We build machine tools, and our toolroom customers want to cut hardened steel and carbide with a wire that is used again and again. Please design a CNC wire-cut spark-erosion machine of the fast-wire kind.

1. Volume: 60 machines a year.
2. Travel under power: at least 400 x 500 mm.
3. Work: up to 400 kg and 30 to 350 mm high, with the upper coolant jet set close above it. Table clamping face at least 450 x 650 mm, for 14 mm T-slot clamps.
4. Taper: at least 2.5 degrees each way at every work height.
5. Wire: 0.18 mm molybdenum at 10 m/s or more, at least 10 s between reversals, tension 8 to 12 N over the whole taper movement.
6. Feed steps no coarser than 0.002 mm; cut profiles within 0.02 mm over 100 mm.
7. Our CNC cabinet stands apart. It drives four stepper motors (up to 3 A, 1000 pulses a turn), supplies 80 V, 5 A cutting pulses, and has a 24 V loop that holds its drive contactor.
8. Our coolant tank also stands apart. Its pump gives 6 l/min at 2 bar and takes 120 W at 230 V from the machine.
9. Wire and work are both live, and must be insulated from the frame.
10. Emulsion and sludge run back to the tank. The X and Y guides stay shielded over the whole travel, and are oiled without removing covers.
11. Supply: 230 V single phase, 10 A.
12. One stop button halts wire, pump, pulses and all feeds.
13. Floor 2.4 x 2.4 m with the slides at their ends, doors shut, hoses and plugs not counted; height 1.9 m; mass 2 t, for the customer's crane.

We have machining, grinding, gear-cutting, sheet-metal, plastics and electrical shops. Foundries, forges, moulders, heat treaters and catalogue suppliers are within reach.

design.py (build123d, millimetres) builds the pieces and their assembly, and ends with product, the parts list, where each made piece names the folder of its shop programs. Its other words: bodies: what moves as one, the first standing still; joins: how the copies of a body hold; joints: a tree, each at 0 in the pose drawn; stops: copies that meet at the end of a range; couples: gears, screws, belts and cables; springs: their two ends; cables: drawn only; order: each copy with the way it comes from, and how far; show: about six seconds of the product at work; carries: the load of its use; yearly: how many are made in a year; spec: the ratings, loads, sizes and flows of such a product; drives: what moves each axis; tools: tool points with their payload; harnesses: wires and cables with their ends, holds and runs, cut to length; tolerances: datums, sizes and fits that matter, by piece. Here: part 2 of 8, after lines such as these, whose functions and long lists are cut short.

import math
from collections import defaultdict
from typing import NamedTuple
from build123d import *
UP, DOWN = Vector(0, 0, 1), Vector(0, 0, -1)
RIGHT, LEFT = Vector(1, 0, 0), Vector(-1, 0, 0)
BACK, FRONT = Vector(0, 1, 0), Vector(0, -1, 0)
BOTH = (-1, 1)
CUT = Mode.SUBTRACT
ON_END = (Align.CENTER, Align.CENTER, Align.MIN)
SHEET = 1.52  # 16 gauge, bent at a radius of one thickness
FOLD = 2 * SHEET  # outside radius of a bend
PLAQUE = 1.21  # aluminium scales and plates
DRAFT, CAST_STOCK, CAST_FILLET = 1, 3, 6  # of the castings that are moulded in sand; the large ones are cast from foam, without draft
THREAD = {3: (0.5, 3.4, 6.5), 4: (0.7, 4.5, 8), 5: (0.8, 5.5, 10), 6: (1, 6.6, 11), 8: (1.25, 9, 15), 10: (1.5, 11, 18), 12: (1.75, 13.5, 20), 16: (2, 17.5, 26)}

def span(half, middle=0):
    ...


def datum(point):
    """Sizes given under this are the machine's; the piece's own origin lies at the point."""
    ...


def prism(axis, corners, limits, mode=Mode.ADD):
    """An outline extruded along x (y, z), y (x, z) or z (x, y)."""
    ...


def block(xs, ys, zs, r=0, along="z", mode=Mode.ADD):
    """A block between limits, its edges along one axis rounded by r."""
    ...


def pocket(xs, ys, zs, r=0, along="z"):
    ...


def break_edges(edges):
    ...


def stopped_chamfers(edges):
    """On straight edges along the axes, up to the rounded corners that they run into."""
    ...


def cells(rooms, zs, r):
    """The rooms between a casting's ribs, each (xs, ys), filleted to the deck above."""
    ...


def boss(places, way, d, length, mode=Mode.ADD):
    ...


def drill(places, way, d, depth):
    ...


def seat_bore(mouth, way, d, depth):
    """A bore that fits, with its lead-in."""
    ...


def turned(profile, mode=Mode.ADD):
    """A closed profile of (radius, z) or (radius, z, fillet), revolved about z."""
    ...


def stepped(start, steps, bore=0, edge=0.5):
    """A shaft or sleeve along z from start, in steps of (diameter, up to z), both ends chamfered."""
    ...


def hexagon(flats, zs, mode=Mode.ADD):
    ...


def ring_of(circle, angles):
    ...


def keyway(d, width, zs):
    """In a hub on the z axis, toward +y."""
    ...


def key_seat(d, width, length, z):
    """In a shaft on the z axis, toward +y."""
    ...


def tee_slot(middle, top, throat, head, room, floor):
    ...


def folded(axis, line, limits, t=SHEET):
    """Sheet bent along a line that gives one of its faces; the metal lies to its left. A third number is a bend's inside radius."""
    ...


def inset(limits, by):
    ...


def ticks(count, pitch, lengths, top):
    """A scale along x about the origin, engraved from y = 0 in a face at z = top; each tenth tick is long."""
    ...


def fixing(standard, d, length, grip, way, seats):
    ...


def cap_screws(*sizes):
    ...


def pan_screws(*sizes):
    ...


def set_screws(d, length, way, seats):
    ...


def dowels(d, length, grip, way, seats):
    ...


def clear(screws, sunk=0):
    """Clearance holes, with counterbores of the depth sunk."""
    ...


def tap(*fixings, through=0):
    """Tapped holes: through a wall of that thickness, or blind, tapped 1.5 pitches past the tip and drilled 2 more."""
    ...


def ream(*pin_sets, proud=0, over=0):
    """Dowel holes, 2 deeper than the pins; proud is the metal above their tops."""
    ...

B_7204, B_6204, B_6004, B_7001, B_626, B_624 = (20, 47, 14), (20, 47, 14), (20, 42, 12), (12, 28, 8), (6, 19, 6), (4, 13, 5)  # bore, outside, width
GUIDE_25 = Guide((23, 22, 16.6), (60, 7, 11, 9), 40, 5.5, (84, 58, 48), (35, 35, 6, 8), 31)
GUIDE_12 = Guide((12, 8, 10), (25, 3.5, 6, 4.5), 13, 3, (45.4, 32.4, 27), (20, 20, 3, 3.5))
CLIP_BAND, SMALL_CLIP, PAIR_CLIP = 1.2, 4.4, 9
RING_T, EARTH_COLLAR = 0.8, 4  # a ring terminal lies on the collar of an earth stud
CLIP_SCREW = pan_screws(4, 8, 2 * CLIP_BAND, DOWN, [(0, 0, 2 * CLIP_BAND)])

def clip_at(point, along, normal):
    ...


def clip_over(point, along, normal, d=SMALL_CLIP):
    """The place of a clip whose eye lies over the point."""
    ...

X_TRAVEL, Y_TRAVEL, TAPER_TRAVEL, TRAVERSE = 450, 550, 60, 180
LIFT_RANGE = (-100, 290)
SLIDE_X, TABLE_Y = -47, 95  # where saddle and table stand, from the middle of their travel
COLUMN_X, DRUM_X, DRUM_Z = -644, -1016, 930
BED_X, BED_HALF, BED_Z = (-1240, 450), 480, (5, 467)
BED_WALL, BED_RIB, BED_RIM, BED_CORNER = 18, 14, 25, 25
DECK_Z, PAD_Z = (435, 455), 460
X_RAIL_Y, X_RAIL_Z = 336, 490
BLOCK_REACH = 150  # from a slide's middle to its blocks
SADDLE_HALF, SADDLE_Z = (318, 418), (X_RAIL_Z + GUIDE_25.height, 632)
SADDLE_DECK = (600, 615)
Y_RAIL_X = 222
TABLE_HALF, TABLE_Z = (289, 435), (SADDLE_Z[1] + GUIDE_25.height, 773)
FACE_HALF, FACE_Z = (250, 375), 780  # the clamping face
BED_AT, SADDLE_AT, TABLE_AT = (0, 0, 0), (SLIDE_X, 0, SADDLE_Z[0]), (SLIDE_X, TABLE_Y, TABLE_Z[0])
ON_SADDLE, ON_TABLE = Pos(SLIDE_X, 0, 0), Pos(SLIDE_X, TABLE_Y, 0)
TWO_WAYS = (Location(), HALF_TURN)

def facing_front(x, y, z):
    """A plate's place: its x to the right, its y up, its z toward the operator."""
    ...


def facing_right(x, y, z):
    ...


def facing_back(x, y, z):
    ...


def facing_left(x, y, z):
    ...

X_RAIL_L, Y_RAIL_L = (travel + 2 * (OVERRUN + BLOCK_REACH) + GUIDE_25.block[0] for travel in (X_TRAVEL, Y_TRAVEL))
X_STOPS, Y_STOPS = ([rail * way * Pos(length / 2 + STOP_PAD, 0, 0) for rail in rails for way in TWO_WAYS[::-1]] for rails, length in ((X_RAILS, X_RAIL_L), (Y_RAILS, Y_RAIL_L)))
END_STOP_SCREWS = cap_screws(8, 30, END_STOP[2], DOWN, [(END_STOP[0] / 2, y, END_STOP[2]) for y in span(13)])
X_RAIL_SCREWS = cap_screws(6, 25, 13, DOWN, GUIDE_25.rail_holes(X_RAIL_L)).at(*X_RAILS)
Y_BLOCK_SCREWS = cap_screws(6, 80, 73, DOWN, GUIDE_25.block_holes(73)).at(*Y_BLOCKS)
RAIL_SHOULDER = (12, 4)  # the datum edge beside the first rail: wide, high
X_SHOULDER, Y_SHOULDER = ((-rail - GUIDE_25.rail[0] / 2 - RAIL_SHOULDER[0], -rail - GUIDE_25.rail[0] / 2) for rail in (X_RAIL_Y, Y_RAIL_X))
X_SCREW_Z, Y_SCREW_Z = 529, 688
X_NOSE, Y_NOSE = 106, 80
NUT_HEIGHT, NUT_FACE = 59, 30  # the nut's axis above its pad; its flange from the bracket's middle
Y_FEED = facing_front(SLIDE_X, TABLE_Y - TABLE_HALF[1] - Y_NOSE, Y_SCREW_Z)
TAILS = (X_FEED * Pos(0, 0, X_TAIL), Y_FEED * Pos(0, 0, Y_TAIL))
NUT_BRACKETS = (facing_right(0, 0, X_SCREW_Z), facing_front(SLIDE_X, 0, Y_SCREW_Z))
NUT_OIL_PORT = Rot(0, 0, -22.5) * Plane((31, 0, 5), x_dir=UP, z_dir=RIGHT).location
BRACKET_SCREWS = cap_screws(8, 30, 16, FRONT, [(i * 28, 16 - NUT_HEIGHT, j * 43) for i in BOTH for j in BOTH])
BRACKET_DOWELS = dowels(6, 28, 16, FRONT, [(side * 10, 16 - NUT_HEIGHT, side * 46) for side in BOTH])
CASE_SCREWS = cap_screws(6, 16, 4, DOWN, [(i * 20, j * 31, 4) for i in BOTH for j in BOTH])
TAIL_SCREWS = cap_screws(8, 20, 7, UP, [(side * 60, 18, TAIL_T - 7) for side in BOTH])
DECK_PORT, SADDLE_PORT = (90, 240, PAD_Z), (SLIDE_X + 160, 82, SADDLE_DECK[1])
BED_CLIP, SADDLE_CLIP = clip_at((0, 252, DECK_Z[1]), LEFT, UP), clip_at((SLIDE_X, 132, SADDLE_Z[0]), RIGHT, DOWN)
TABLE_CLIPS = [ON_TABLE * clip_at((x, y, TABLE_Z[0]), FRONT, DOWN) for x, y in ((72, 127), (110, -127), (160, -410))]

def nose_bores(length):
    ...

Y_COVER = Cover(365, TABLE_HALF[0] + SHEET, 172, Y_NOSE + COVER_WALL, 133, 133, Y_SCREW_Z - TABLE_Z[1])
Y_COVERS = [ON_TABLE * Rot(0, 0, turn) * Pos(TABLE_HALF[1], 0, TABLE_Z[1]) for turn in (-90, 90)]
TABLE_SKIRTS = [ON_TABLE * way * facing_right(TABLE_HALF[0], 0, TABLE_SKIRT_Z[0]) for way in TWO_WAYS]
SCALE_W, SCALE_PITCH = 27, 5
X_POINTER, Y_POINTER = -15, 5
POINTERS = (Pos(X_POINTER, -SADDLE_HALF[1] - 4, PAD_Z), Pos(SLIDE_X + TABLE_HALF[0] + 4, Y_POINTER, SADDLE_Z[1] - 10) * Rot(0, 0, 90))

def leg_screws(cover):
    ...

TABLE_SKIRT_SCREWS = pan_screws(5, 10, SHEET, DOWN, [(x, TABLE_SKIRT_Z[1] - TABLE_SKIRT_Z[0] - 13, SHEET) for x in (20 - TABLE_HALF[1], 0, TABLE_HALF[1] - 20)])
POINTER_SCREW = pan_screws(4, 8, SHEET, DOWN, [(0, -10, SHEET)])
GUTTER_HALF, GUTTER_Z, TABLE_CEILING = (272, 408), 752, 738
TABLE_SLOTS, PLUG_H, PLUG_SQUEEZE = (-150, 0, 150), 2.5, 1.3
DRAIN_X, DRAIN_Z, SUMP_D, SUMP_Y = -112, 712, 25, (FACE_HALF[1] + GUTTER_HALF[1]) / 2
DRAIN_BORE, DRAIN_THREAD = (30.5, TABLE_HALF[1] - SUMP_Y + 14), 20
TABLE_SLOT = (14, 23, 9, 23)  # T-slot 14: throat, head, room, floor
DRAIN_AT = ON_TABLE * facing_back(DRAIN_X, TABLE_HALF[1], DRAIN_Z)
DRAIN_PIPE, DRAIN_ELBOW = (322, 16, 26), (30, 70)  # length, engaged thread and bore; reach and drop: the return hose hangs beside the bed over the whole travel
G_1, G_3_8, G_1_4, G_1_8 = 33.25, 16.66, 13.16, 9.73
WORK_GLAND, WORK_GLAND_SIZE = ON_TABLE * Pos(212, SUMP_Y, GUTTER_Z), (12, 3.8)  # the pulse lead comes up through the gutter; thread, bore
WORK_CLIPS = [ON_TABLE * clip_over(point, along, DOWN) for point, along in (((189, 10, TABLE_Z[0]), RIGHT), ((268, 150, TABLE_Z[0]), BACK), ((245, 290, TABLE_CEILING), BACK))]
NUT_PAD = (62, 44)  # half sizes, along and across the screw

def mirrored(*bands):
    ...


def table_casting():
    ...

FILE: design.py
def make_table():
    """It is lifted by eye bolts in its T-slots."""
    with BuildPart() as table, datum(TABLE_AT):
        add(table_casting())
        with Locations(ON_TABLE):
            for x in TABLE_SLOTS:
                prism("y", tee_slot(x, FACE_Z, *TABLE_SLOT), span(FACE_HALF[1]), CUT)
            drill([(DRAIN_X, SUMP_Y, GUTTER_Z)], DOWN, SUMP_D, GUTTER_Z - DRAIN_Z)
        drill([DRAIN_AT.position], FRONT, *DRAIN_BORE)
        drill([DRAIN_AT.position], FRONT, G_1, DRAIN_THREAD)  # G1 port
        drill([WORK_GLAND.position], DOWN, WORK_GLAND_SIZE[0], GUTTER_Z - TABLE_CEILING)
        with Locations(Y_FEED):
            nose_bores(Y_NOSE)
        clear(Y_BLOCK_SCREWS, FACE_Z - TABLE_Z[0] - Y_BLOCK_SCREWS.grip)
        tap(*table_threads())
    return table.part


def make_drain_pipe():
    length, thread, bore = DRAIN_PIPE
    with BuildPart() as pipe:
        stepped(-thread, [(G_1, length + thread)], bore)
    return pipe.part


def make_drain_tail():
    """An elbow with a union nut; its tail for hose 32 points to -y."""
    (_, thread, bore), (reach, drop) = DRAIN_PIPE, DRAIN_ELBOW
    with BuildPart() as elbow:
        stepped(0, [(37, reach + 19)])
        hexagon(41, (0, 11))
        with Locations(facing_front(0, 0, reach)):
            stepped(0, [(31, drop - 12), (33, drop - 6), (32, drop)])
        drill([(0, 0, 0)], UP, G_1, thread)
        drill([(0, 0, 0)], UP, bore + 1, reach + 15)
        drill([(0, 0, reach)], FRONT, bore, drop)
    return elbow.part


def table_threads():
    return (CASE_SCREWS.at(Y_FEED), TAIL_SCREWS.at(TAILS[1]), leg_screws(Y_COVER).at(*Y_COVERS), TABLE_SKIRT_SCREWS.at(*TABLE_SKIRTS), TRAY_SCREWS.at(TRAY_AT),
            CLIP_SCREW.at(*TABLE_CLIPS, *WORK_CLIPS, Y_LOOP_CLIPS[1], *TABLE_OILING.clips(*BOTH)), TABLE_OILING.bar.screws(), LIMIT_DOG_SCREWS.at(*LIMIT_DOGS[1]))


# ---------------------------------------------------------------- travel limits
# One sensor for each axis stands under the slide, which brings a dog before it at either end of the travel.

LIMIT_U, LIMIT_V, LIMIT_GAP, LIMIT_DROP = 40, 63.5, 2, 50  # along and across the screw; from dog to sensor; from the slide down to the sensor's pad
LIMIT_DOG, LIMIT_SENSOR = (30, 15, 46), (18, 36)  # length, foot, blade; side, length
LIMIT_SENSORS = [middle * Pos(LIMIT_U, LIMIT_V + LIMIT_GAP, -LIMIT_DROP) for middle in (Pos(0, 0, SADDLE_Z[0]), Pos(SLIDE_X, 0, TABLE_Z[0]) * Rot(0, 0, 90))]
LIMIT_DOGS = [[slide * Pos(u, LIMIT_V, 0) for u in span((travel + LIMIT_DOG[0]) / 2, LIMIT_U)]
              for slide, travel in ((Pos(SADDLE_AT), X_TRAVEL), (Pos(TABLE_AT) * Rot(0, 0, 90), Y_TRAVEL))]
X_LIMIT_CLIP = clip_over((75, 175, DECK_Z[1]), BACK, UP)
Y_LIMIT_CLIPS = [ON_SADDLE * clip_over((x, 92, SADDLE_DECK[1]), RIGHT, UP) for x in (-85, 80)]

LIMIT_DOG_SCREWS = pan_screws(4, 8, SHEET, UP, [(x, -9.5, -SHEET) for x in span(8)])
LIMIT_SENSOR_SCREWS = cap_screws(3, 25, LIMIT_SENSOR[0], DOWN, [(x, 26, LIMIT_SENSOR[0]) for x in span(5.25)])


def limit_pad(sensor, deck):
    with Locations(sensor):
        block(span(LIMIT_SENSOR[0] / 2 + 4), (0, LIMIT_SENSOR[1]), (deck - sensor.position.Z, 0), 4)


def make_limit_dog():
    length, foot, blade = LIMIT_DOG
    with BuildPart() as dog:
        folded("x", [(0, -blade), (0, 0), (-foot, 0)], span(length / 2))
        with BuildSketch(), Locations(*[(seat.X, seat.Y) for seat, _ in LIMIT_DOG_SCREWS.spots]):
            SlotCenterToCenter(4, THREAD[4][1])
        extrude(amount=-SHEET, mode=CUT)
    return dog.part


def make_square_sensor(side, length, screws):
    """Its active face looks to -y."""
    with BuildPart() as sensor:
        block(span(side / 2), (0, length), (0, side), 1, "y")
        clear(screws)
    return sensor.part


# ---------------------------------------------------------------- central oiling
# One outlet of the hand pump feeds the traverse nut. The other feeds three plain distributors in a row, on bed, saddle and table.
# Every tube is under the pump's pressure up to its end, where a metering elbow doses the oil into a guide block, a ball nut or the traverse nut.

OIL_TUBE, OIL_BORE, METERING_BORE = 4, 2.5, 0.3
BAR_PITCH, BAR_SECTION, BAR_FITTINGS = 16, ((-16, 8), 14), (14, 22)  # of a distributor: across and high; its end and side fittings
OIL_CROSSING, OIL_WINDOW = 90, (30, 40)  # where tubes cross a slide's tunnel; the window over it
PUMP_AT, PUMP_HEAD, PUMP_STROKE = facing_back(-780, BED_HALF, 420), (48, 17, 84), 20  # half length, half height, depth; the lever's swing
PUMP_PIVOT = facing_right(0, PUMP_HEAD[1] + 20, 18)
PUMP_OUTLETS = [PUMP_AT * Plane((side * (PUMP_HEAD[0] + BAR_FITTINGS[0]), 0, 30), z_dir=RIGHT * side).location for side in BOTH]
PUMP_SCREWS = cap_screws(6, 16, 6, DOWN, [(x, 11, 6) for x in span(PUMP_HEAD[0] + 9)])
SADDLE_OIL_PORT = (SLIDE_X + 45, -215, SADDLE_DECK[1])
NUT_ELBOWS = [bracket * Pos(0, 0, NUT_FACE) * NUT_OIL_PORT for bracket in NUT_BRACKETS]

SUPPLY_CLIPS = [clip_over((x, y, DECK_Z[1]), along, UP) for x, y, along in ((-640, 385, RIGHT + FRONT), (-490, 270, FRONT), (-490, 110, FRONT))]
X_NUT_CLIPS = [clip_over((x, y, DECK_Z[1]), along, UP) for x, y, along in ((-300, -75, RIGHT), (-140, -75, RIGHT), (20, -75, RIGHT), (100, -10, BACK))]
X_RISER_CLIPS = [clip_over((x, -240, DECK_Z[1]), RIGHT, UP) for x in (-380, -190)]
X_LOOP_CLIPS = (clip_over((0, -240, DECK_Z[1]), RIGHT, UP), clip_over((SLIDE_X, -120, SADDLE_Z[0]), LEFT, DOWN))
Y_NUT_CLIP = ON_SADDLE * clip_over((45, -145, SADDLE_DECK[1]), BACK, UP)
Y_RISER_CLIPS = [ON_SADDLE * clip_over((x, y, SADDLE_DECK[1]), along, UP) for x, y, along in ((-35, -200, LEFT), (-165, -130, BACK), (-165, 10, BACK))]
Y_LOOP_CLIPS = (ON_SADDLE * clip_over((-165, 150, SADDLE_DECK[1]), BACK, UP), ON_TABLE * clip_over((-90, 127, TABLE_Z[0]), FRONT, DOWN))
BED_CLIPS = (*SUPPLY_CLIPS, *X_NUT_CLIPS, *X_RISER_CLIPS, X_LOOP_CLIPS[0], X_LIMIT_CLIP)
DECK_CLIPS = (Y_NUT_CLIP, *Y_RISER_CLIPS, Y_LOOP_CLIPS[0], *Y_LIMIT_CLIPS)


class Distributor(NamedTuple):
    """A bar along x with plain fittings at its ends and toward +y, all open to one gallery: any of them may be the inlet."""
    ways: int
    place: Location = Location()

    def half(self):
        return self.ways * BAR_PITCH / 2 + 12

    def end(self, side):
        return self.place * Plane((side * (self.half() + BAR_FITTINGS[0]), 0, BAR_SECTION[1] / 2), z_dir=RIGHT * side).location

    def outlet(self, k):
        """Counted from the middle one."""
        return self.place * facing_back(k * BAR_PITCH, BAR_SECTION[0][1] + BAR_FITTINGS[1], BAR_SECTION[1] / 2)

    def screws(self):
        return cap_screws(4, 20, BAR_SECTION[1], DOWN, [(x, -11, BAR_SECTION[1]) for x in span(self.half() - 6)]).at(self.place)


class SlideOiling:
    """The piping under a slide. Its frame: origin in the middle of the underside, x along the rails."""

    def __init__(self, frame, rail, ceiling, ways, ribs):
        self.frame, self.rail, self.ceiling, self.ribs = frame, rail, ceiling - frame.position.Z, ribs
        self.bar = Distributor(ways, frame * clip_at((0, 44 - rail, 0), LEFT, DOWN))

    def elbow(self, end, side):
        port = (end * (BLOCK_REACH - GUIDE_25.block[0] / 2), side * self.rail, GUIDE_25.oil_port - GUIDE_25.height)
        return self.frame * Plane(port, x_dir=FRONT * side, z_dir=LEFT * end).location

    def clips(self, *ends):
        stations = sorted([(y, self.ceiling) for y in span(80)] + [(y, 0) for y in self.ribs])
        return [self.frame * clip_over((end * OIL_CROSSING, y, z), BACK, DOWN) for end in ends for y, z in stations]

    def windows(self):
        with Locations(self.frame):
            for x in span(OIL_CROSSING):
                pocket(span(OIL_WINDOW[0] / 2, x), span(72), (self.ceiling - OIL_WINDOW[1], self.ceiling), CAST_FILLET, "y")


BED_BAR = Distributor(1, clip_at((-490, -75, DECK_Z[1]), FRONT, UP))
SADDLE_OILING = SlideOiling(Pos(SADDLE_AT), X_RAIL_Y, SADDLE_DECK[0], 5, span(177))
TABLE_OILING = SlideOiling(Pos(TABLE_AT) * Rot(0, 0, -90), Y_RAIL_X, TABLE_CEILING, 3, ())


def make_distributor(ways):
    bar, (ys, high) = Distributor(ways), BAR_SECTION
    mouths = [(bar.end(side), BAR_FITTINGS[0]) for side in BOTH] + [(bar.outlet(k - ways // 2), BAR_FITTINGS[1]) for k in range(ways)]
    with BuildPart() as distributor:
        block(span(bar.half()), ys, (0, high), 2)
        for mouth, length in mouths:
            with Locations(mouth):
                stepped(-length, [(8, 0)], edge=0)
                hexagon(10, (1 - length, -7))
                drill([(0, 0, 0)], DOWN, OIL_BORE, length + ys[1])
        drill([(4 - bar.half(), 0, high / 2)], RIGHT, 4, 2 * bar.half() - 8)
        clear(bar.screws())
    return distributor.part


def make_pump_head():
    half, high, deep = PUMP_HEAD
    pivot = PUMP_PIVOT.position
    with BuildPart() as head:
        block(span(half), span(high), (0, deep), 6, "y")
        block(span(half + 17), span(high), (0, PUMP_SCREWS.grip), 4)
        for xs in mirrored((6.1, 12)):
            block(xs, (high - 8, pivot.Y + 7), span(7, pivot.Z), 6, "x")
        boss([pivot + LEFT * 12], RIGHT, 5, 24)
        boss([(0, high, 46)], BACK, 14, 22)  # plunger; the lever is pulled up, and a spring delivers the shot
        boss([(30, high, 60)], BACK, 26, 9)  # filler cap
        for outlet in PUMP_OUTLETS:
            with Locations(PUMP_AT.inverse() * outlet):
                hexagon(10, (-BAR_FITTINGS[0], 0))
                drill([(0, 0, 0)], DOWN, OIL_BORE, half + BAR_FITTINGS[0])
        drill([(0, 3, 30)], FRONT, 6, high + 3)
        clear(PUMP_SCREWS)
    return head.part


def make_pump_tank():
    half, high, deep = PUMP_HEAD
    with BuildPart() as tank:
        block(span(half - 3), (-high - 90, -high), (4, deep - 3), 8, "y")
        pocket(span(half - 5), (-high - 88, -high), (6, deep - 5), 6, "y")
    return tank.part


def make_pump_lever():
    y, z = PUMP_PIVOT.position.Y, PUMP_PIVOT.position.Z
    with BuildPart() as lever:
        prism("x", [(y - 8, z - 7, 4), (y + 28, z + 92, 3), (y + 36, z + 92, 3), (y + 6, z - 7, 4)], span(6))
        drill([(-6, y, z)], RIGHT, 5.1, 12)
    return lever.part


# ---------------------------------------------------------------- splash tray and fixture

GASKET, TRAY_SPACER = 3, (4.3, 7, 2)  # closed-cell foam, squeezed to the height of the spacers at its screws
TRAY_AT = ON_TABLE * Pos(0, 0, TABLE_Z[1] + TRAY_SPACER[2])
TRAY_X, TRAY_HALF, TRAY_RIM, TRAY_LIP = (-300, 345), 431, 54, 11
EAR_H, EAR_TOP, EAR_FOOT, SCREEN_H = 202, 27, 119, 68
TRAY_CHEEKS = [TRAY_AT * Pos(0, y, 0) for y in span(TRAY_HALF - SHEET / 2)]
TRAY_SCREWS = pan_screws(4, 12, SHEET + TRAY_SPACER[2], DOWN, [(x, y, SHEET) for x in span(TABLE_HALF[0] - 8) for y in range(-390, 391, 130)]
                         + [(0, y, SHEET) for y in span(GUTTER_HALF[1] + 10)])
SHIELD_NUTS = [TRAY_AT * facing_front(x, TRAY_HALF - SHEET, z) for x, z in ((-282, 176), (104, 32))]  # for a clip-on spray shield

FIXTURE_Y, POST_X, POST_D = 355, (-218, 0, 218), 60
FOOT_H, POST_H, FIXTURE_RAIL = 19, 79, (556, 60, 36)
RAIL_LIP, CROSS_BAR, BAR_LEDGE = (18, 10), (770, 37, 37), (10, 27)
RAIL_SLOT = (10, 17, 7, 17)  # T-slot 10
FIXTURE_SIDES = [ON_TABLE * way * Pos(0, -FIXTURE_Y, FACE_Z) for way in TWO_WAYS]
FIXTURE_RAILS = [side * Pos(0, 0, FOOT_H + POST_H) for side in FIXTURE_SIDES]
FIXTURE_TOP = FACE_Z + FOOT_H + POST_H + FIXTURE_RAIL[2]
CROSS_BARS = [Pos(x, TABLE_Y, FIXTURE_TOP) * way for x, way in zip((-72, 96), TWO_WAYS)]
FOOT_SCREWS = cap_screws(12, 25, 6, DOWN, [(x, 0, 6) for x in TABLE_SLOTS[::2]])
POST_SCREW = cap_screws(10, 30, 8, UP, [(0, 0, -8)])
POST_TOP_SCREW = cap_screws(8, 35, 10, DOWN, [(0, 0, POST_H + 10)])  # the two screws in a post don't meet, so the work is insulated
CLAMP_STUDS = set_screws(8, 16, DOWN, [(0, y, CROSS_BAR[2]) for y in range(-300, 301, 50)])  # for work clamps
WORK_SCREW = cap_screws(6, 12, RING_T, UP, [(-135, -18, -RING_T)])  # takes the pulse lead under the back rail
BAR_SCREWS = cap_screws(8, 40, 26, DOWN, [(0, y, 26) for y in span(FIXTURE_Y)])


def make_tray():
    """The floor with its right-hand rim and the low lip that the lower arm passes over."""
    x0, x1 = TRAY_X
    with BuildPart() as tray:
        folded("y", [(x0, TRAY_LIP), (x0, 0), (x1, 0), (x1, TRAY_RIM)], span(TRAY_HALF - SHEET))
        pocket(span(GUTTER_HALF[0]), span(GUTTER_HALF[1]), (0, SHEET), 12)
        clear(TRAY_SCREWS)
    return tray.part


def make_tray_cheek():
    """Closes an end of the tray, bends and all. The seam is welded tight from lip to rim, dressed flush and leak-tested before coating."""
    x0, x1 = TRAY_X
    with BuildPart() as cheek:
        prism("y", [(x0, 0, FOLD), (x1, 0, FOLD), (x1, TRAY_RIM), (x0 + EAR_FOOT, TRAY_RIM, 2), (x0 + EAR_TOP, EAR_H), (x0, EAR_H)], span(SHEET / 2))
    return cheek.part


def make_tray_screen():
    with BuildPart() as screen:
        folded("y", [(EAR_TOP, 0), (0, 0), (0, -SCREEN_H), (12, -SCREEN_H - 7)], span(TRAY_HALF - SHEET))
    return screen.part


def make_tray_gasket():
    with BuildPart() as gasket:
        block(span(TABLE_HALF[0]), span(TRAY_HALF - FOLD), (0, GASKET), 2)
        pocket(span(GUTTER_HALF[0]), span(GUTTER_HALF[1]), (0, GASKET), 12)
        drill([(seat.X, seat.Y, 0) for seat, _ in TRAY_SCREWS.spots], UP, TRAY_SPACER[1], GASKET)
    return gasket.part


def make_weld_nut():
    with BuildPart() as nut:
        block(span(7), span(7), (0, 6.5), 1)
        Hole(4)
    return nut.part


def make_tee_nut(neck, head, thick, high, thread):
    """DIN 508; the shoulders bear on z = 0, and the slot runs along y."""
    with BuildPart() as nut:
        block(span(head / 2), span(head / 2), (-thick, 0))
        block(span(neck / 2), span(head / 2), (0, high - thick))
        Hole(thread / 2)
    return nut.part


def make_fixture_foot():
    with BuildPart() as foot:
        block(span(FACE_HALF[0]), span(POST_D / 2), (0, FOOT_H))
        clear(FOOT_SCREWS, FOOT_H)
        clear(POST_SCREW.at(*[Pos(x, 0, FOOT_H) for x in POST_X]), FOOT_H)
    return foot.part


def make_fixture_post():
    with BuildPart() as post:
        stepped(0, [(POST_D, POST_H)], edge=1)
        tap(POST_SCREW)
        tap(POST_TOP_SCREW)
    return post.part


def make_fixture_rail():
    length, width, high = FIXTURE_RAIL
    with BuildPart() as rail:
        block(span(length / 2), span(width / 2), (0, high))
        block(span(length / 2), (0, width / 2 + RAIL_LIP[0]), (high - RAIL_LIP[1], high))
        break_edges(rail.edges())
        prism("x", tee_slot(0, high, *RAIL_SLOT), span(length / 2), CUT)
        clear(POST_TOP_SCREW.at(*[Pos(x, 0, -POST_H) for x in POST_X]), high)
        tap(WORK_SCREW)
    return rail.part


def make_cross_bar():
    length, width, high = CROSS_BAR
    with BuildPart() as bar:
        block(span(width / 2), span(length / 2), (0, high))
        block((0, width / 2 + BAR_LEDGE[0]), span(length / 2), (0, BAR_LEDGE[1]))
        break_edges(bar.edges())
        clear(BAR_SCREWS, high)
        tap(CLAMP_STUDS)
    return bar.part


# ---------------------------------------------------------------- bed

BED_RIBS_X, BED_RIBS_Y = (-900, -560, -190, 130), (-300, 0, 300)
BED_FOOT, BED_RELIEF = (100, 118), 8
LEVEL_WINDOW = ((377, 453), (50, 130), 80)  # across, high, deep
LEVEL_BOLT_L, LEVEL_NUT_H = 65, 8  # a thin nut locks each bolt on its window's floor; the bolts lift the bed by up to 17
PAD_D, PAD_CUP, PAD_SEAT, PAD_RECESS = 60, (32, 12), (17, 10), (40, 10)  # the cup and the seat for the tip: diameter, height; the room for the cup in the sole
LEVEL_BOLTS = fixing("ISO4017", 16, LEVEL_BOLT_L, PAD_SEAT[1] + LEVEL_BOLT_L - LEVEL_WINDOW[1][0], DOWN,
                     [(x, y, PAD_SEAT[1] + LEVEL_BOLT_L) for x in inset(BED_X, 50) for y in span(sum(LEVEL_WINDOW[0]) / 2)])
LIFT_HOLES_X, LIFT_HOLE_Z, LIFT_HOLE_D, LIFT_CAP_D = inset(BED_X, 101), 327, 70, 104
LIFT_CAPS = [place(x, side * BED_HALF, LIFT_HOLE_Z) for side, place in zip(BOTH, (facing_front, facing_back)) for x in LIFT_HOLES_X]
LIFT_CAP_SCREW = pan_screws(6, 10, SHEET, DOWN, [(0, 43, SHEET)])
SOCKET_PLATE_AT, SOCKET_PLATE = facing_left(BED_X[0], -150, 240), (130, 50)  # for the cables from the CNC cabinet and the tank
SOCKET_CABLES = {"wire pulses": 7, "work pulses": SMALL_CLIP, "feed": 12, "taper": PAIR_CLIP, "pump": PAIR_CLIP, "mains": PAIR_CLIP, "release": PAIR_CLIP}  # and their clips
SOCKETS_X, SOCKET_TAIL = dict(zip(SOCKET_CABLES, range(-90, 91, 30))), 12
SOCKETS = {  # piece, thread, pitch, poles: no lead fits another's socket, and what gives out 230 V has sleeves, not pins
    "wire pulses": ("Wire pulse socket", 20, 1, 2), "work pulses": ("Work pulse socket", 20, 1, 4), "feed": ("Feed socket", 20, 1, 14), "taper": ("Taper socket", 16, 1, 8),
    "pump": ("Pump outlet", 20, 1.5, 3), "mains": ("Mains inlet", 20, 1.5, 3), "release": ("Release socket", 16, 1, 5)}
SOCKET_NUTS = {(20, 1): "Panel nut", (16, 1): "Small panel nut", (20, 1.5): "Connector nut"}
SHELF = (106, 16, 110)  # half width; under the sockets; depth
SHELF_CLIPS = {name: clip_over((x, -SHELF[1], 20 - SHELF[2]), DOWN, BACK, SOCKET_CABLES[name]) for name, x in SOCKETS_X.items()}
X_SEAT = (X_RAIL_L / 2 + 24, 40)  # half sizes of a rail's seat
DECK_DRAIN_AT, DECK_SUMP = facing_back(-350, BED_HALF, 432), (30, 45)  # the sump's diameter, and how far inside the wall it lies
DECK_DRAIN = (15, 13)  # core and depth of its G3/8 port
STRAP_SCREW = pan_screws(6, 10, 0, DOWN, [(BED_X[1] - 15, 230, BED_Z[1])])  # holds the saddle's transit strap, and then shuts its hole
SOCKET_PLATE_SCREWS = pan_screws(5, 10, SHEET, DOWN, [(x, y, SHEET) for x in span(SOCKET_PLATE[0] - 9) for y in span(SOCKET_PLATE[1] - 9)])


def between(limits, ribs):
    edges = [limits[0] + BED_WALL, *[e for rib in ribs for e in span(BED_RIB / 2, rib)], limits[1] - BED_WALL]
    return list(zip(edges[::2], edges[1::2]))


def bed_pads():
    """Under the column base and the pedestal, each (xs, ys)."""
    return (span(BASE_HALF + 5, COLUMN_X), inset(BASE_FOOT_Y, -5)), (span(PEDESTAL_FOOT + 5, DRUM_X), inset(PEDESTAL_Y, -5))


def bed_casting():
    (low, top), ys, drain = BED_Z, span(BED_HALF), DECK_DRAIN_AT.position
    bays, aisles = between(BED_X, BED_RIBS_X), between(ys, BED_RIBS_Y)
    with BuildPart() as casting:
        block(BED_X, ys, BED_Z, BED_CORNER)
        fillet(casting.edges().group_by(Axis.Z)[-1], 6)
        pocket(inset(BED_X, BED_RIM), inset(ys, BED_RIM), (DECK_Z[1], top), 15)
        cells([(bay, aisle) for bay in bays for aisle in aisles], (low, DECK_Z[0]), 15)
        pocket(inset(BED_X, BED_WALL), inset(ys, BED_WALL), (low, 70), 15)
        for aisle in aisles[1:3]:  # core windows in the ribs
            pocket(inset(BED_X, 2 * BED_WALL), inset(aisle, 55), (150, 350), 50, "x")
        for bay in bays:
            pocket(inset(bay, 70), inset(ys, 2 * BED_WALL), (150, 350), 50, "y")
        for end, inward in zip(BED_X, (1, -1)):
            for side in BOTH:
                block((end + inward * 10, end + inward * BED_FOOT[0]), (side * (BED_HALF - BED_FOOT[1]), side * (BED_HALF - 10)), (low, LEVEL_WINDOW[1][1] + 16), 16)
                pocket((end, end + inward * LEVEL_WINDOW[2]), [side * y for y in LEVEL_WINDOW[0]], LEVEL_WINDOW[1], 8, "x")
        drill([(seat.X, seat.Y, low) for seat, _ in LEVEL_BOLTS.spots], UP, *PAD_RECESS)
        pocket(inset(BED_X, BED_FOOT[0]), ys, (low, low + BED_RELIEF))
        pocket(BED_X, inset(ys, BED_FOOT[1]), (low, low + BED_RELIEF))
        for y in span(X_RAIL_Y):
            block(span(X_SEAT[0]), span(X_SEAT[1], y), (DECK_Z[1], X_RAIL_Z), 10)
        cells([(inset(bay, 12), band) for bay in between(span(X_SEAT[0]), BED_RIBS_X[2:]) for band in mirrored(span(X_SEAT[1] - BED_WALL, X_RAIL_Y))],
              (DECK_Z[0], X_RAIL_Z - 30), 12)  # the rail seats are cored out from below
        block(span(X_RAIL_L / 2), X_SHOULDER, (X_RAIL_Z, X_RAIL_Z + RAIL_SHOULDER[1]))
        block(span(NUT_PAD[0]), span(NUT_PAD[1]), (DECK_Z[1], X_SCREW_Z - NUT_HEIGHT), 8)
        block(span(15, X_POINTER), span(15, POINTERS[0].position.Y - 12), (DECK_Z[1], PAD_Z), 5)
        limit_pad(LIMIT_SENSORS[0], DECK_Z[1])
        for xs, pad_ys in bed_pads():
            block(xs, pad_ys, (DECK_Z[0] - 7, PAD_Z), 10)
        block(span(28, drain.X), (BED_HALF - 75, BED_HALF - 10), (drain.Z - 24, DECK_Z[1] - 5), 10)
        drill([(drain.X, BED_HALF - DECK_SUMP[1], DECK_Z[1])], DOWN, DECK_SUMP[0], DECK_Z[1] - drain.Z + 9)
        drill([(x, -BED_HALF, LIFT_HOLE_Z) for x in LIFT_HOLES_X], BACK, LIFT_HOLE_D, 2 * BED_HALF)
        drill([(COLUMN_X, CABLE_WAY_Y, PAD_Z), (DRUM_X, CABLE_WAY_Y, PAD_Z)], DOWN, 70, 40)
        drill([CABINET_PORT], BACK, ENTRY_D + 10, BED_WALL)
        boss([DECK_PORT], DOWN, 60, PAD_Z - DECK_Z[1])
        drill([DECK_PORT], DOWN, 40, PAD_Z - DECK_Z[0])
        with Locations(SOCKET_PLATE_AT):
            pocket(span(SOCKET_PLATE[0] - 20), span(SOCKET_PLATE[1] - 18), (-BED_WALL, 0), 12)
    return casting.part


def make_bed():
    with BuildPart() as bed:
        add(bed_casting())
        drill([DECK_DRAIN_AT.position], FRONT, DECK_DRAIN[0], DECK_SUMP[1])
        drill([DECK_DRAIN_AT.position], FRONT, G_3_8, DECK_DRAIN[1])
        tap(LEVEL_BOLTS, through=LEVEL_WINDOW[1][0])
        tap(CABINET_SCREWS, through=BED_WALL)
        tap(*bed_threads())
        ream(BRACKET_DOWELS.at(NUT_BRACKETS[0]), BASE_DOWELS, PEDESTAL_DOWELS)
    return bed.part


def bed_threads():
    return (X_RAIL_SCREWS, END_STOP_SCREWS.at(*X_STOPS), BRACKET_SCREWS.at(NUT_BRACKETS[0]), POINTER_SCREW.at(POINTERS[0]), BASE_SCREWS, PEDESTAL_SCREWS,
            LIFT_CAP_SCREW.at(*LIFT_CAPS), SOCKET_PLATE_SCREWS.at(SOCKET_PLATE_AT), CLIP_SCREW.at(BED_CLIP, *BED_CLIPS), BED_BAR.screws(), PUMP_SCREWS.at(PUMP_AT),
            LIMIT_SENSOR_SCREWS.at(LIMIT_SENSORS[0]), BED_EARTH_ROOT, STRAP_SCREW)


def make_levelling_pad():
    with BuildPart() as pad:
        stepped(0, [(PAD_D, BED_Z[0]), PAD_CUP], edge=1)
        drill([(0, 0, PAD_SEAT[1])], UP, PAD_SEAT[0], PAD_CUP[1])
    return pad.part


def make_lifting_cap():
    with BuildPart() as cap:
        Cylinder(LIFT_CAP_D / 2, SHEET, align=ON_END)
        clear(LIFT_CAP_SCREW)
    return cap.part


def make_socket_plate():
    with BuildPart() as plate:
        block(span(SOCKET_PLATE[0]), span(SOCKET_PLATE[1]), (0, SHEET), 5)
        for name, x in SOCKETS_X.items():
            drill([(x, 0, 0)], UP, SOCKETS[name][1] + 0.3, SHEET)
        clear(SOCKET_PLATE_SCREWS)
    return plate.part


def make_socket_shelf():
    """Its clips keep the cables' pull off the soldered pins."""
    half, under, depth = SHELF
    with BuildPart() as shelf:
        folded("x", [(-under, -depth), (-under, 0), (-under - 12, 0)], span(half))
        drill([clip.position for clip in SHELF_CLIPS.values()], FRONT, THREAD[CLIP_SCREW.d][1], SHEET)
    return shelf.part


def make_socket(name):
    """A round panel connector; the key in its mouth and the pattern of its contacts take only its own plug."""
    _, d, _, poles = SOCKETS[name]
    contacts = [(x, y, 0) for x, y in ring_of(d / 2, [90 + (k + 0.5) * 360 / poles for k in range(poles)])]
    with BuildPart() as socket:
        stepped(-SOCKET_TAIL, [(d, 0), (d + 5, 2), (d, 10)])
        if name == "pump":
            drill(contacts, UP, 2.5, 10)
            pocket(span(1), (d / 2 - 2, d / 2), (2, 10))
        else:
            drill([(0, 0, 0)], UP, d - 4, 10)
            block(span(1), (d / 2 - 3, d / 2 - 1), (0, 10))
            boss(contacts, UP, 2.4 if poles < 5 else 1, 7)
    return socket.part


def make_panel_nut(d, flats, high):
    with BuildPart() as nut:
        hexagon(flats, (0, high))
        Hole(d / 2)
    return nut.part


# ---------------------------------------------------------------- column and lift

BASE_HALF, BASE_Y, BASE_FOOT_Y, BASE_TOP, BASE_WALL, FOOT_T = 94, (0, 245), (-40, 285), 765, 16, 22
BASE_WAIST = (22, 665, 705)  # set back so that the saddle stops 27 short of it: depth, and the heights of the slope above
WAY_HALF, WAY_Y, NECK_HALF, COLUMN_HALF, COLUMN_Y = 92, (50, 70), 72, 89, (102, 202)
COLUMN_FOOT, COLUMN_TOP, COLUMN_WALL = 786, 1560, 14
SLOT_HALF, SLOT_Z, STRIP_HALF = 22, (915, 1525), 48
CABLE_WAY_Y = 153
GLANDS = [facing_right(COLUMN_X + COLUMN_HALF, 158, z) for z in (1480, 1417)]
GLAND_SIZES = ((25, 19.2), (20, 16.6))  # thread, conduit
BASE_AT, COLUMN_AT = (COLUMN_X, 0, PAD_Z), (COLUMN_X, WAY_Y[0], BASE_TOP)

STRIP_Z = (SLOT_Z[0] - 20, COLUMN_TOP)
STRIP_AT = facing_front(COLUMN_X, WAY_Y[0] + 2, STRIP_Z[0])
STRIP_RECESS = (span(STRIP_HALF + 0.5), (-1, STRIP_Z[1] - STRIP_Z[0] + 10), 5)
HATCH = (55, 75)  # half sizes of the covers over the hand holes
HATCHES = [facing_front(COLUMN_X, BASE_Y[0], 590), facing_back(COLUMN_X, COLUMN_Y[1], 1440)]

LIFT_AT, LIFT_LEAD = Pos(COLUMN_X, 78, COLUMN_TOP), 4
LIFT_NUT_Z = (1150, 1210, SLOT_Z[1] - LIFT_RANGE[1])  # underside, top of the block, top of the boss
LIFT_NUT_AT = (COLUMN_X, LIFT_AT.position.Y, LIFT_NUT_Z[0])
LIFT_END = LIFT_NUT_Z[0] + LIFT_RANGE[0] - COLUMN_TOP
THRUST_SEAT, THRUST_D, LIFT_CAP_H, LIFT_WHEEL_Z, LIFT_KEY_Z = -24, 35, 22, (23, 45), 34
LIFT_COLLAR_D, LIFT_COLLAR_Z, LIFT_BUSH = 31, (THRUST_SEAT + 10, -0.2), (18, 22, 18)  # the bush: bore, outside, length
LIFT_THREAD, LIFT_STUD = (LIFT_END, THRUST_SEAT - 10), (LIFT_WHEEL_Z[1] + 1.5, LIFT_WHEEL_Z[1] + 12)
LIFT_D, LIFT_CLEAR, LIFT_NUT_L = 20, 22, 40  # the screw, the holes that it passes, and the nut's thread
LIFT_WHEEL_D, LIFT_RIM_Z, LIFT_CRANK = 122, (40, 58), 51
LIFT_TURN = Rot(0, 0, -51)
SPOKES, SPOKE_W, SPOKE_R, SPOKE_CORNER = 3, 18, (22, 40.5), 6  # number, width, from the hub to the rim, blends
STOP_COLLAR_Z, STOP_JOURNAL, STOP_COLLAR_GRIP = (LIFT_END - 14, LIFT_END), 14, 3  # the nut lands on this collar

BASE_SCREWS = cap_screws(12, 25, 9, DOWN, [(x, y, PAD_Z + 9) for x in span(68, COLUMN_X) for y in inset(BASE_FOOT_Y, 20)])
COLUMN_SCREWS = cap_screws(12, 25, 8, DOWN, [(x, y, BASE_TOP + 8) for x in span(68, COLUMN_X) for y in inset(BASE_Y, 22)])
BASE_DOWELS = dowels(8, 40, FOOT_T, DOWN, [(x, y, PAD_Z + FOOT_T) for x, y in zip(span(35, COLUMN_X), inset(BASE_FOOT_Y, 16))])
COLUMN_DOWELS = dowels(8, 40, COLUMN_FOOT - BASE_TOP, DOWN, [(x, y, COLUMN_FOOT) for x, y in zip(span(35, COLUMN_X), inset(BASE_Y, 14))])
HATCH_SCREWS = pan_screws(4, 8, SHEET, DOWN, [(0, y, SHEET) for y in span(HATCH[1] - 8)])
LIFT_CAP_SCREWS = cap_screws(4, 12, 4, DOWN, [(x, y, 4) for x, y in ring_of(47, (90, 210, 330))])
LIFT_NUT_SCREWS = cap_screws(6, 20, 12, BACK, [(x, WAY_Y[0] - 12, z) for x in span(13, COLUMN_X) for z in inset(LIFT_NUT_Z[:2], 12)])
STOP_COLLAR_SCREW = cap_screws(5, 22, STOP_COLLAR_GRIP, BACK, [(0, -STOP_JOURNAL / 2 - STOP_COLLAR_GRIP, sum(STOP_COLLAR_Z) / 2)])
LIFT_COLLAR_PIN = dowels(5, 30, 0, RIGHT, [(-15, 0, sum(LIFT_COLLAR_Z) / 2)])
LIFT_CRANK_STUD = set_screws(8, 12, DOWN, [(LIFT_CRANK, 0, LIFT_RIM_Z[1])])


def hand_hole(place, wall):
    with Locations(place):
        pocket(span(HATCH[0] - 12), span(HATCH[1] - 18), (-wall, 0), 15)


def column_base_casting():
    xs = span(BASE_HALF, COLUMN_X)
    waist = (xs[0], xs[1] - BASE_WAIST[0])
    with BuildPart() as casting:
        block(xs, BASE_Y, (PAD_Z, BASE_TOP), 6)
        prism("y", [(waist[1], PAD_Z), (xs[1], PAD_Z), (xs[1], BASE_WAIST[2]), (waist[1], BASE_WAIST[1])], BASE_Y, CUT)
        block(xs, BASE_FOOT_Y, (PAD_Z, PAD_Z + FOOT_T), 6)
        cells([(inset(waist, BASE_WALL), inset(BASE_Y, BASE_WALL))], (PAD_Z, BASE_TOP - 28), 12)
        slope = [(x - BASE_WALL, z + 4) for x, z in zip((waist[1], xs[1]), BASE_WAIST[1:])]
        prism("y", [(COLUMN_X, slope[0][1]), *slope, (slope[1][0], BASE_TOP - 28), (COLUMN_X, BASE_TOP - 28)], inset(BASE_Y, BASE_WALL), CUT)
        drill([(COLUMN_X, CABLE_WAY_Y, BASE_TOP)], DOWN, 70, 28)
        hand_hole(HATCHES[0], BASE_WALL)
    return casting.part


def make_column_base():
    """The column's tapped holes take eye bolts to lift it."""
    with BuildPart() as base, datum(BASE_AT):
        add(column_base_casting())
        clear(BASE_SCREWS, FOOT_T)
        tap(COLUMN_SCREWS, HATCH_SCREWS.at(HATCHES[0]))
        ream(BASE_DOWELS, COLUMN_DOWELS)
    return base.part


def column_casting():
    xs, zs = span(COLUMN_HALF, COLUMN_X), (BASE_TOP, COLUMN_TOP)
    with BuildPart() as casting:
        block(span(WAY_HALF, COLUMN_X), WAY_Y, zs)
        block(span(NECK_HALF, COLUMN_X), (WAY_Y[1], COLUMN_Y[0]), zs)
        block(xs, COLUMN_Y, zs, 3)
        block(span(BASE_HALF, COLUMN_X), BASE_Y, (BASE_TOP, COLUMN_FOOT), 6)
        cells([(inset(xs, COLUMN_WALL), (COLUMN_Y[0] + 16, COLUMN_Y[1] - COLUMN_WALL))], (BASE_TOP, COLUMN_TOP - 20), 10)
        pocket(span(SLOT_HALF + 4, COLUMN_X), (WAY_Y[1], COLUMN_Y[0] + 30), (BASE_TOP, SLOT_Z[0] - 20), 10)  # the neck is cored out under the slot
        pocket(span(SLOT_HALF, COLUMN_X), (WAY_Y[0], COLUMN_Y[0]), SLOT_Z, 5, "y")
        hand_hole(HATCHES[1], COLUMN_WALL)  # a lifting hook goes in here
    return casting.part


def make_column():
    with BuildPart() as column, datum(COLUMN_AT):
        add(column_casting())
        ways = column.edges().filter_by_position(Axis.Y, 0, WAY_Y[1] - WAY_Y[0])
        break_edges(ways.filter_by_position(Axis.Z, FOOT_T, COLUMN_TOP).filter_by(lambda edge: any(abs(end.X) > COLUMN_HALF for end in edge.vertices())))
        with Locations(STRIP_AT):
            pocket(*STRIP_RECESS[:2], (0, 2), STRIP_RECESS[2])
        straight = column.edges().filter_by(GeomType.LINE).filter_by_position(Axis.Z, FOOT_T, COLUMN_TOP)
        stopped_chamfers(straight.group_by(Axis.Y)[0].filter_by(Axis.Z).filter_by_position(Axis.X, *span(NECK_HALF)))
        stopped_chamfers(straight.group_by(Axis.Z)[-1].sort_by(Axis.Y)[-3:])
        seat_bore(LIFT_AT.position, DOWN, THRUST_D, -THRUST_SEAT)
        drill([LIFT_AT.position], DOWN, LIFT_CLEAR, COLUMN_TOP - SLOT_Z[1])
        for gland, (thread, _) in zip(GLANDS, GLAND_SIZES):
            drill([gland.position], LEFT, thread, COLUMN_WALL + 2)
        clear(COLUMN_SCREWS, FOOT_T)
        drill(HOSE_ENTRIES, FRONT, HOSE_ENTRY_D, COLUMN_WALL)
        drill([HOSE_EXIT], BACK, HOSE_HOLE, WAY_Y[1] - WAY_Y[0])
        tap(*column_threads())
        ream(COLUMN_DOWELS, LOWER_ARM_DOWELS)
    return column.part


def column_threads():
    return LIFT_CAP_SCREWS.at(LIFT_AT), LOWER_ARM_SCREWS, MANIFOLD_SCREWS.at(MANIFOLD_AT), HATCH_SCREWS.at(HATCHES[1])


def make_hatch():
    with BuildPart() as hatch:
        block(span(HATCH[0]), span(HATCH[1]), (0, SHEET), 8)
        clear(HATCH_SCREWS)
    return hatch.part


def make_height_scale():
    with BuildPart() as strip:
        block(span(STRIP_HALF), (0, STRIP_Z[1] - STRIP_Z[0]), (0, PLAQUE), 5)
        pocket(span(SLOT_HALF), [z - STRIP_Z[0] for z in SLOT_Z], (0, PLAQUE), SLOT_HALF - 0.5)
        with Locations(Pos(SLOT_HALF, 328, 0) * Rot(0, 0, -90)):
            ticks(81, SCALE_PITCH, (6, 16), PLAQUE)
    return strip.part


def make_lift_screw():
    """Tr20 x 4; it hangs by its collar on the thrust bearing. Both threads end in a relief."""
    with BuildPart() as screw:
        stepped(STOP_COLLAR_Z[0], [(STOP_JOURNAL - 0.02, LIFT_END), (LIFT_D, LIFT_THREAD[1]), (15, LIFT_THREAD[1] + 8), (LIFT_D - 0.02, LIFT_COLLAR_Z[1]),
                                   (LIFT_BUSH[0] - 0.04, LIFT_WHEEL_Z[0]), (14, LIFT_WHEEL_Z[1] - 1), (7.7, LIFT_STUD[0]), (10, LIFT_STUD[1])], edge=1)
        key_seat(14, 5, 16, LIFT_KEY_Z)
        ream(LIFT_COLLAR_PIN)
        tap(STOP_COLLAR_SCREW.at(LIFT_TURN.inverse()), through=STOP_JOURNAL)
    return screw.part


def make_lift_collar():
    with BuildPart() as collar:
        stepped(LIFT_COLLAR_Z[0], [(LIFT_COLLAR_D, LIFT_COLLAR_Z[1])], LIFT_D)
        ream(LIFT_COLLAR_PIN, proud=1)
    return collar.part


def make_stop_collar():
    """It is fitted in the column's slot, where no press reaches: a cross screw clamps it to the journal and runs on into its far wall."""
    with BuildPart() as collar:
        stepped(STOP_COLLAR_Z[0], [(LIFT_COLLAR_D, STOP_COLLAR_Z[1])], STOP_JOURNAL)
        clear(STOP_COLLAR_SCREW._replace(grip=LIFT_COLLAR_D), LIFT_COLLAR_D / 2)
    return collar.part


def make_lift_nut():
    low, top, stop = LIFT_NUT_Z
    with BuildPart() as nut, datum(LIFT_NUT_AT):
        block(span(SLOT_HALF - 2, COLUMN_X), (WAY_Y[0], COLUMN_Y[0] - 4), (low, top))
        boss([LIFT_NUT_AT], UP, 32, stop - low)
        drill([LIFT_NUT_AT], UP, LIFT_D, stop - low)
        drill([(*LIFT_NUT_AT[:2], stop)], DOWN, LIFT_CLEAR, stop - low - LIFT_NUT_L)
        tap(LIFT_NUT_SCREWS)
    return nut.part


def make_lift_cap():
    with BuildPart() as cap:
        turned([(LIFT_BUSH[1] / 2, 0), (28, 0), (28, 7), (18, LIFT_CAP_H), (LIFT_BUSH[1] / 2, LIFT_CAP_H)])
        clear(LIFT_CAP_SCREWS, LIFT_CAP_H)
    return cap.part


def make_lift_wheel():
    (low, high), (under, top), r = LIFT_WHEEL_Z, LIFT_RIM_Z, LIFT_WHEEL_D / 2
    with BuildPart() as wheel:
        turned([(7, low), (16, low), (21, low + 10, 4), (r - 20, under), (r, under, 10), (r, top, 4), (r - 20, top, 3), (r - 20, under + 11), (20, high), (7, high)])
        with BuildSketch(Plane.XY.offset(low)) as windows:
            Circle(SPOKE_R[1])
            Circle(SPOKE_R[0], mode=CUT)
            with PolarLocations(r / 2, SPOKES):
                Rectangle(r, SPOKE_W, mode=CUT)
            fillet(windows.vertices(), SPOKE_CORNER)
        extrude(amount=top - low, mode=CUT)
        keyway(14, 5, LIFT_WHEEL_Z)
        tap(LIFT_CRANK_STUD, through=top - under)
    return wheel.part


# ---------------------------------------------------------------- guide wheels and their holders
# A holder's frame: origin in the wheel's middle, y along the spindle.

WHEEL_R, WHEEL_RIM, WHEEL_HALF = 20, 21.5, 3  # to the root of the 90 degree groove, to the rim, half the width: the lips clear the wire to 10.8 degrees aside, and V gives 9.2 at most
IDLER_GROOVE = (23, 3, 3.5)  # rim, half mouth, half width: the idler holds the wire at 14 degrees aside, and V asks 10.4
HOLDER_HALF, WHEEL_SLOT, HOLDER_Z, SLOT_TOP, SLOT_CORNER = 25, 7, (-22, 28), 24, 6
WHEEL_GATE = (7.5, 16, -9, 3.5)  # a wheel goes in and out through it complete with its bearings: half sizes, floor, corners
SLEEVE_D, SLEEVE_FIT, SEAT_D, SPINDLE_SHOULDER = 24, 23.96, 18, 9
WHEEL_VEE, WHEEL_BORE, FLINGER_BORE, SPINDLE_D = WHEEL_RIM - WHEEL_R, 6, 5.99, 6.01  # half the groove's mouth; wheel and flingers are pressed onto their spindle
WHEEL_HUB, FLINGER_D, LABYRINTH = (6, 6), 16, 0.25  # the hub: radius, half length; the gap round a flinger
# A cap or plug screws into each bearing seat and bears on the outer ring, which slides in the seat: the two take up the wheel's end play.
BEARING_FACE, SEAT_THREAD = SPINDLE_SHOULDER + B_624[2], (14, 1, 10.5)  # diameter, pitch, depth
SEAL_BORE, SEAL_LEAD_IN = (14.2, 4), (1.2, 20)  # the O-ring seals ahead of the thread, and never passes it: diameter, depth; length, angle (ISO 3601-2)
PLUG_D, PLUG_RELIEF, PLUG_THREAD = 12.9, (10.5, 1.5), (16, 21.4)  # the nose; its hollow for grease, clear of the inner ring; the thread's ends
WHEEL_CAP, REAR_WHEEL_CAP, CAP_Z, CAP_NECK = 38, 26, (HOLDER_HALF + 1, HOLDER_HALF + 10), 14
PLUG_HOLES = ([(x, 0, HOLDER_HALF) for x in span(4)], 2, 3)  # for a pin spanner: places, diameter, depth
SEAT_KNURL = (17, 23)  # from and to, clear of the bearing
CAP_GROOVE, CAP_RING_CORD = (12.6, (PLUG_THREAD[1], 23)), 1  # root and flanks of the groove for an O-ring 12 x 1, which is also the thread's relief
FORK_HALF, FORK_X, FORK_WEB, FORK_NOTCH = 22, (-22, 35), 10, 14  # the wire leaves the rear fork over its notched web
TENSION_WEB, TENSION_TAB, TENSION_TOP = ((26, 36), (-17, 0)), (56, 72), 20  # the tension fork's web lies between the two strands; its back cheek runs on as a tab: middle, end
HEAD_NOSE, UPPER_HEAD_TAIL, LOWER_HEAD_TAIL, REAR_HEAD_X = 28, -96, -62, (-45, 70)
THREADING_GAP = -10  # from here to its nose the lower head is open, to lay the wire on the wheel and to let sludge out
# The upper head's slot is open to the top and the nose, and a web under the wire joins its cheeks. The wire is slipped in from the side, over the lower front cheek.
UPPER_WEB, LAYING_GAP = ((-56, -26), 12), 3  # the web: ends, top
MAGNET, NOSE_COVER = (8, 5), (23, 22)  # diameter, height; half sizes of the splash cover, which is picked off its magnets for threading
CONTACT_D, BUSH_HOLE, CONTACT_RISE = 16, 10, 2  # the upper carbide stands above its wheel's groove: the wire wraps it by 4.5 degrees, and the lower one by 6.5
CONTACT_SPOTS = ((-69, 0, WHEEL_R - CONTACT_D / 2 + CONTACT_RISE), (-34, 0, WHEEL_R - CONTACT_D / 2))  # in the upper and the lower head
# One screw clamps, all in a row: front bush, front cheek, insulating washer, carbide, brass sleeve and nut. The pulses pass from the nut through the sleeve into the carbide's face.
CONTACT_HALF, CONTACT_BORE, CONTACT_SLEEVE, LINER_HOLE, LINER_PLAY = 5, 6.1, (10, 14), 14, 0.3  # the sleeve: body, collar; its liner has end play, and takes none of the preload
PLATE_X, PLATE_T, NOZZLE_D, NOZZLE_H = (-31, 30), 12, 19, 18
PLATE_CHANNEL = (10, 2)  # keeps the plate off the live wheel, and drains to its tail: end, depth
NOZZLE_PORT = facing_back(WHEEL_R, HOLDER_HALF, HOLDER_Z[0] - 5)
# The coolant leaves through the ring between a nozzle's throat and its core, 14 mm2, as a jet of 3.6 m/s round the wire.
CORE_HOLE, CORE_BORE, CORE_FLANGE, CHAMBER_DEPTH = 11.5, 10, (16, 1), 9.5  # the flange: diameter, thickness
NOZZLE_THROAT, NOZZLE_MOUTH = 12.2, (14, 15)  # the wire passes 0.7 clear at 6 degrees of taper, to which the controller limits U and V; the mouth: diameter, depth
NOZZLE_THREAD, COOLANT_THREAD = (16, 1, 5.5), (5, 0.8, 6)  # diameter, pitch, depth
NOZZLE_NECK, NOZZLE_STUD = 14.6, (1.1, 4)  # the thread's relief, and its ends
PIN_HOLDER = (26, 22, 12)  # length, half width, thickness

UPPER_HEAD = Pos(-WHEEL_R, 0, 1116)
LOWER_HEAD = Pos(-WHEEL_R, 0, 831) * Rot(180, 0, 0)
REAR_HEAD = Pos(-690, 0, 864)
REAR_FORK = Pos(-775, 0, 1109)
RETURN_FORK = Pos(-470, 0, 1134) * Rot(0, 90, 0)  # holds the wire down on the rear wheel at every height, and turns it back to the tensioner
TENSION_FORK = Pos(-545, 0, 1182)
IDLER_FORK = Pos(-330, 0, 1146) * Rot(0, 90, 0)
WHEELS = (UPPER_HEAD, LOWER_HEAD, REAR_HEAD, REAR_FORK, RETURN_FORK, IDLER_FORK, TENSION_FORK)
MAIN_HEADS = WHEELS[:2]
EITHER_SIDE = (Rot(90, 0, 0), Rot(-90, 0, 0))  # z toward the operator, and away
CONTACTS = [head * Pos(spot) for head, spot in zip(MAIN_HEADS, CONTACT_SPOTS)]
NOSE_COVER_AT = facing_right(HEAD_NOSE, 0, 1)
NOSE_MAGNETS = [NOSE_COVER_AT * Pos(x, 0, -MAGNET[1]) for x in span(16)]
TENSION_GUIDE = facing_front(TENSION_TAB[0], HOLDER_HALF + GUIDE_12.height, 0)  # the tension fork rides on one ball block
SPRING_POST_AT, SPRING_POST = Pos(TENSION_TAB[0], 16, TENSION_TOP), (3, 9)  # its groove: diameter, height
STRAND_GAP = 2  # the rear pins lay the lower strand on the drum so far beside the upper one
PIN_HOLDERS = (Pos(UPPER_HEAD_TAIL, 0, -4), Pos(REAR_HEAD_X[0], STRAND_GAP, -2))  # on the upper and the rear head
RUBY_PINS, RUBY_PIN = ((-20, 1.6), (-13, -1.6)), (3, 34)
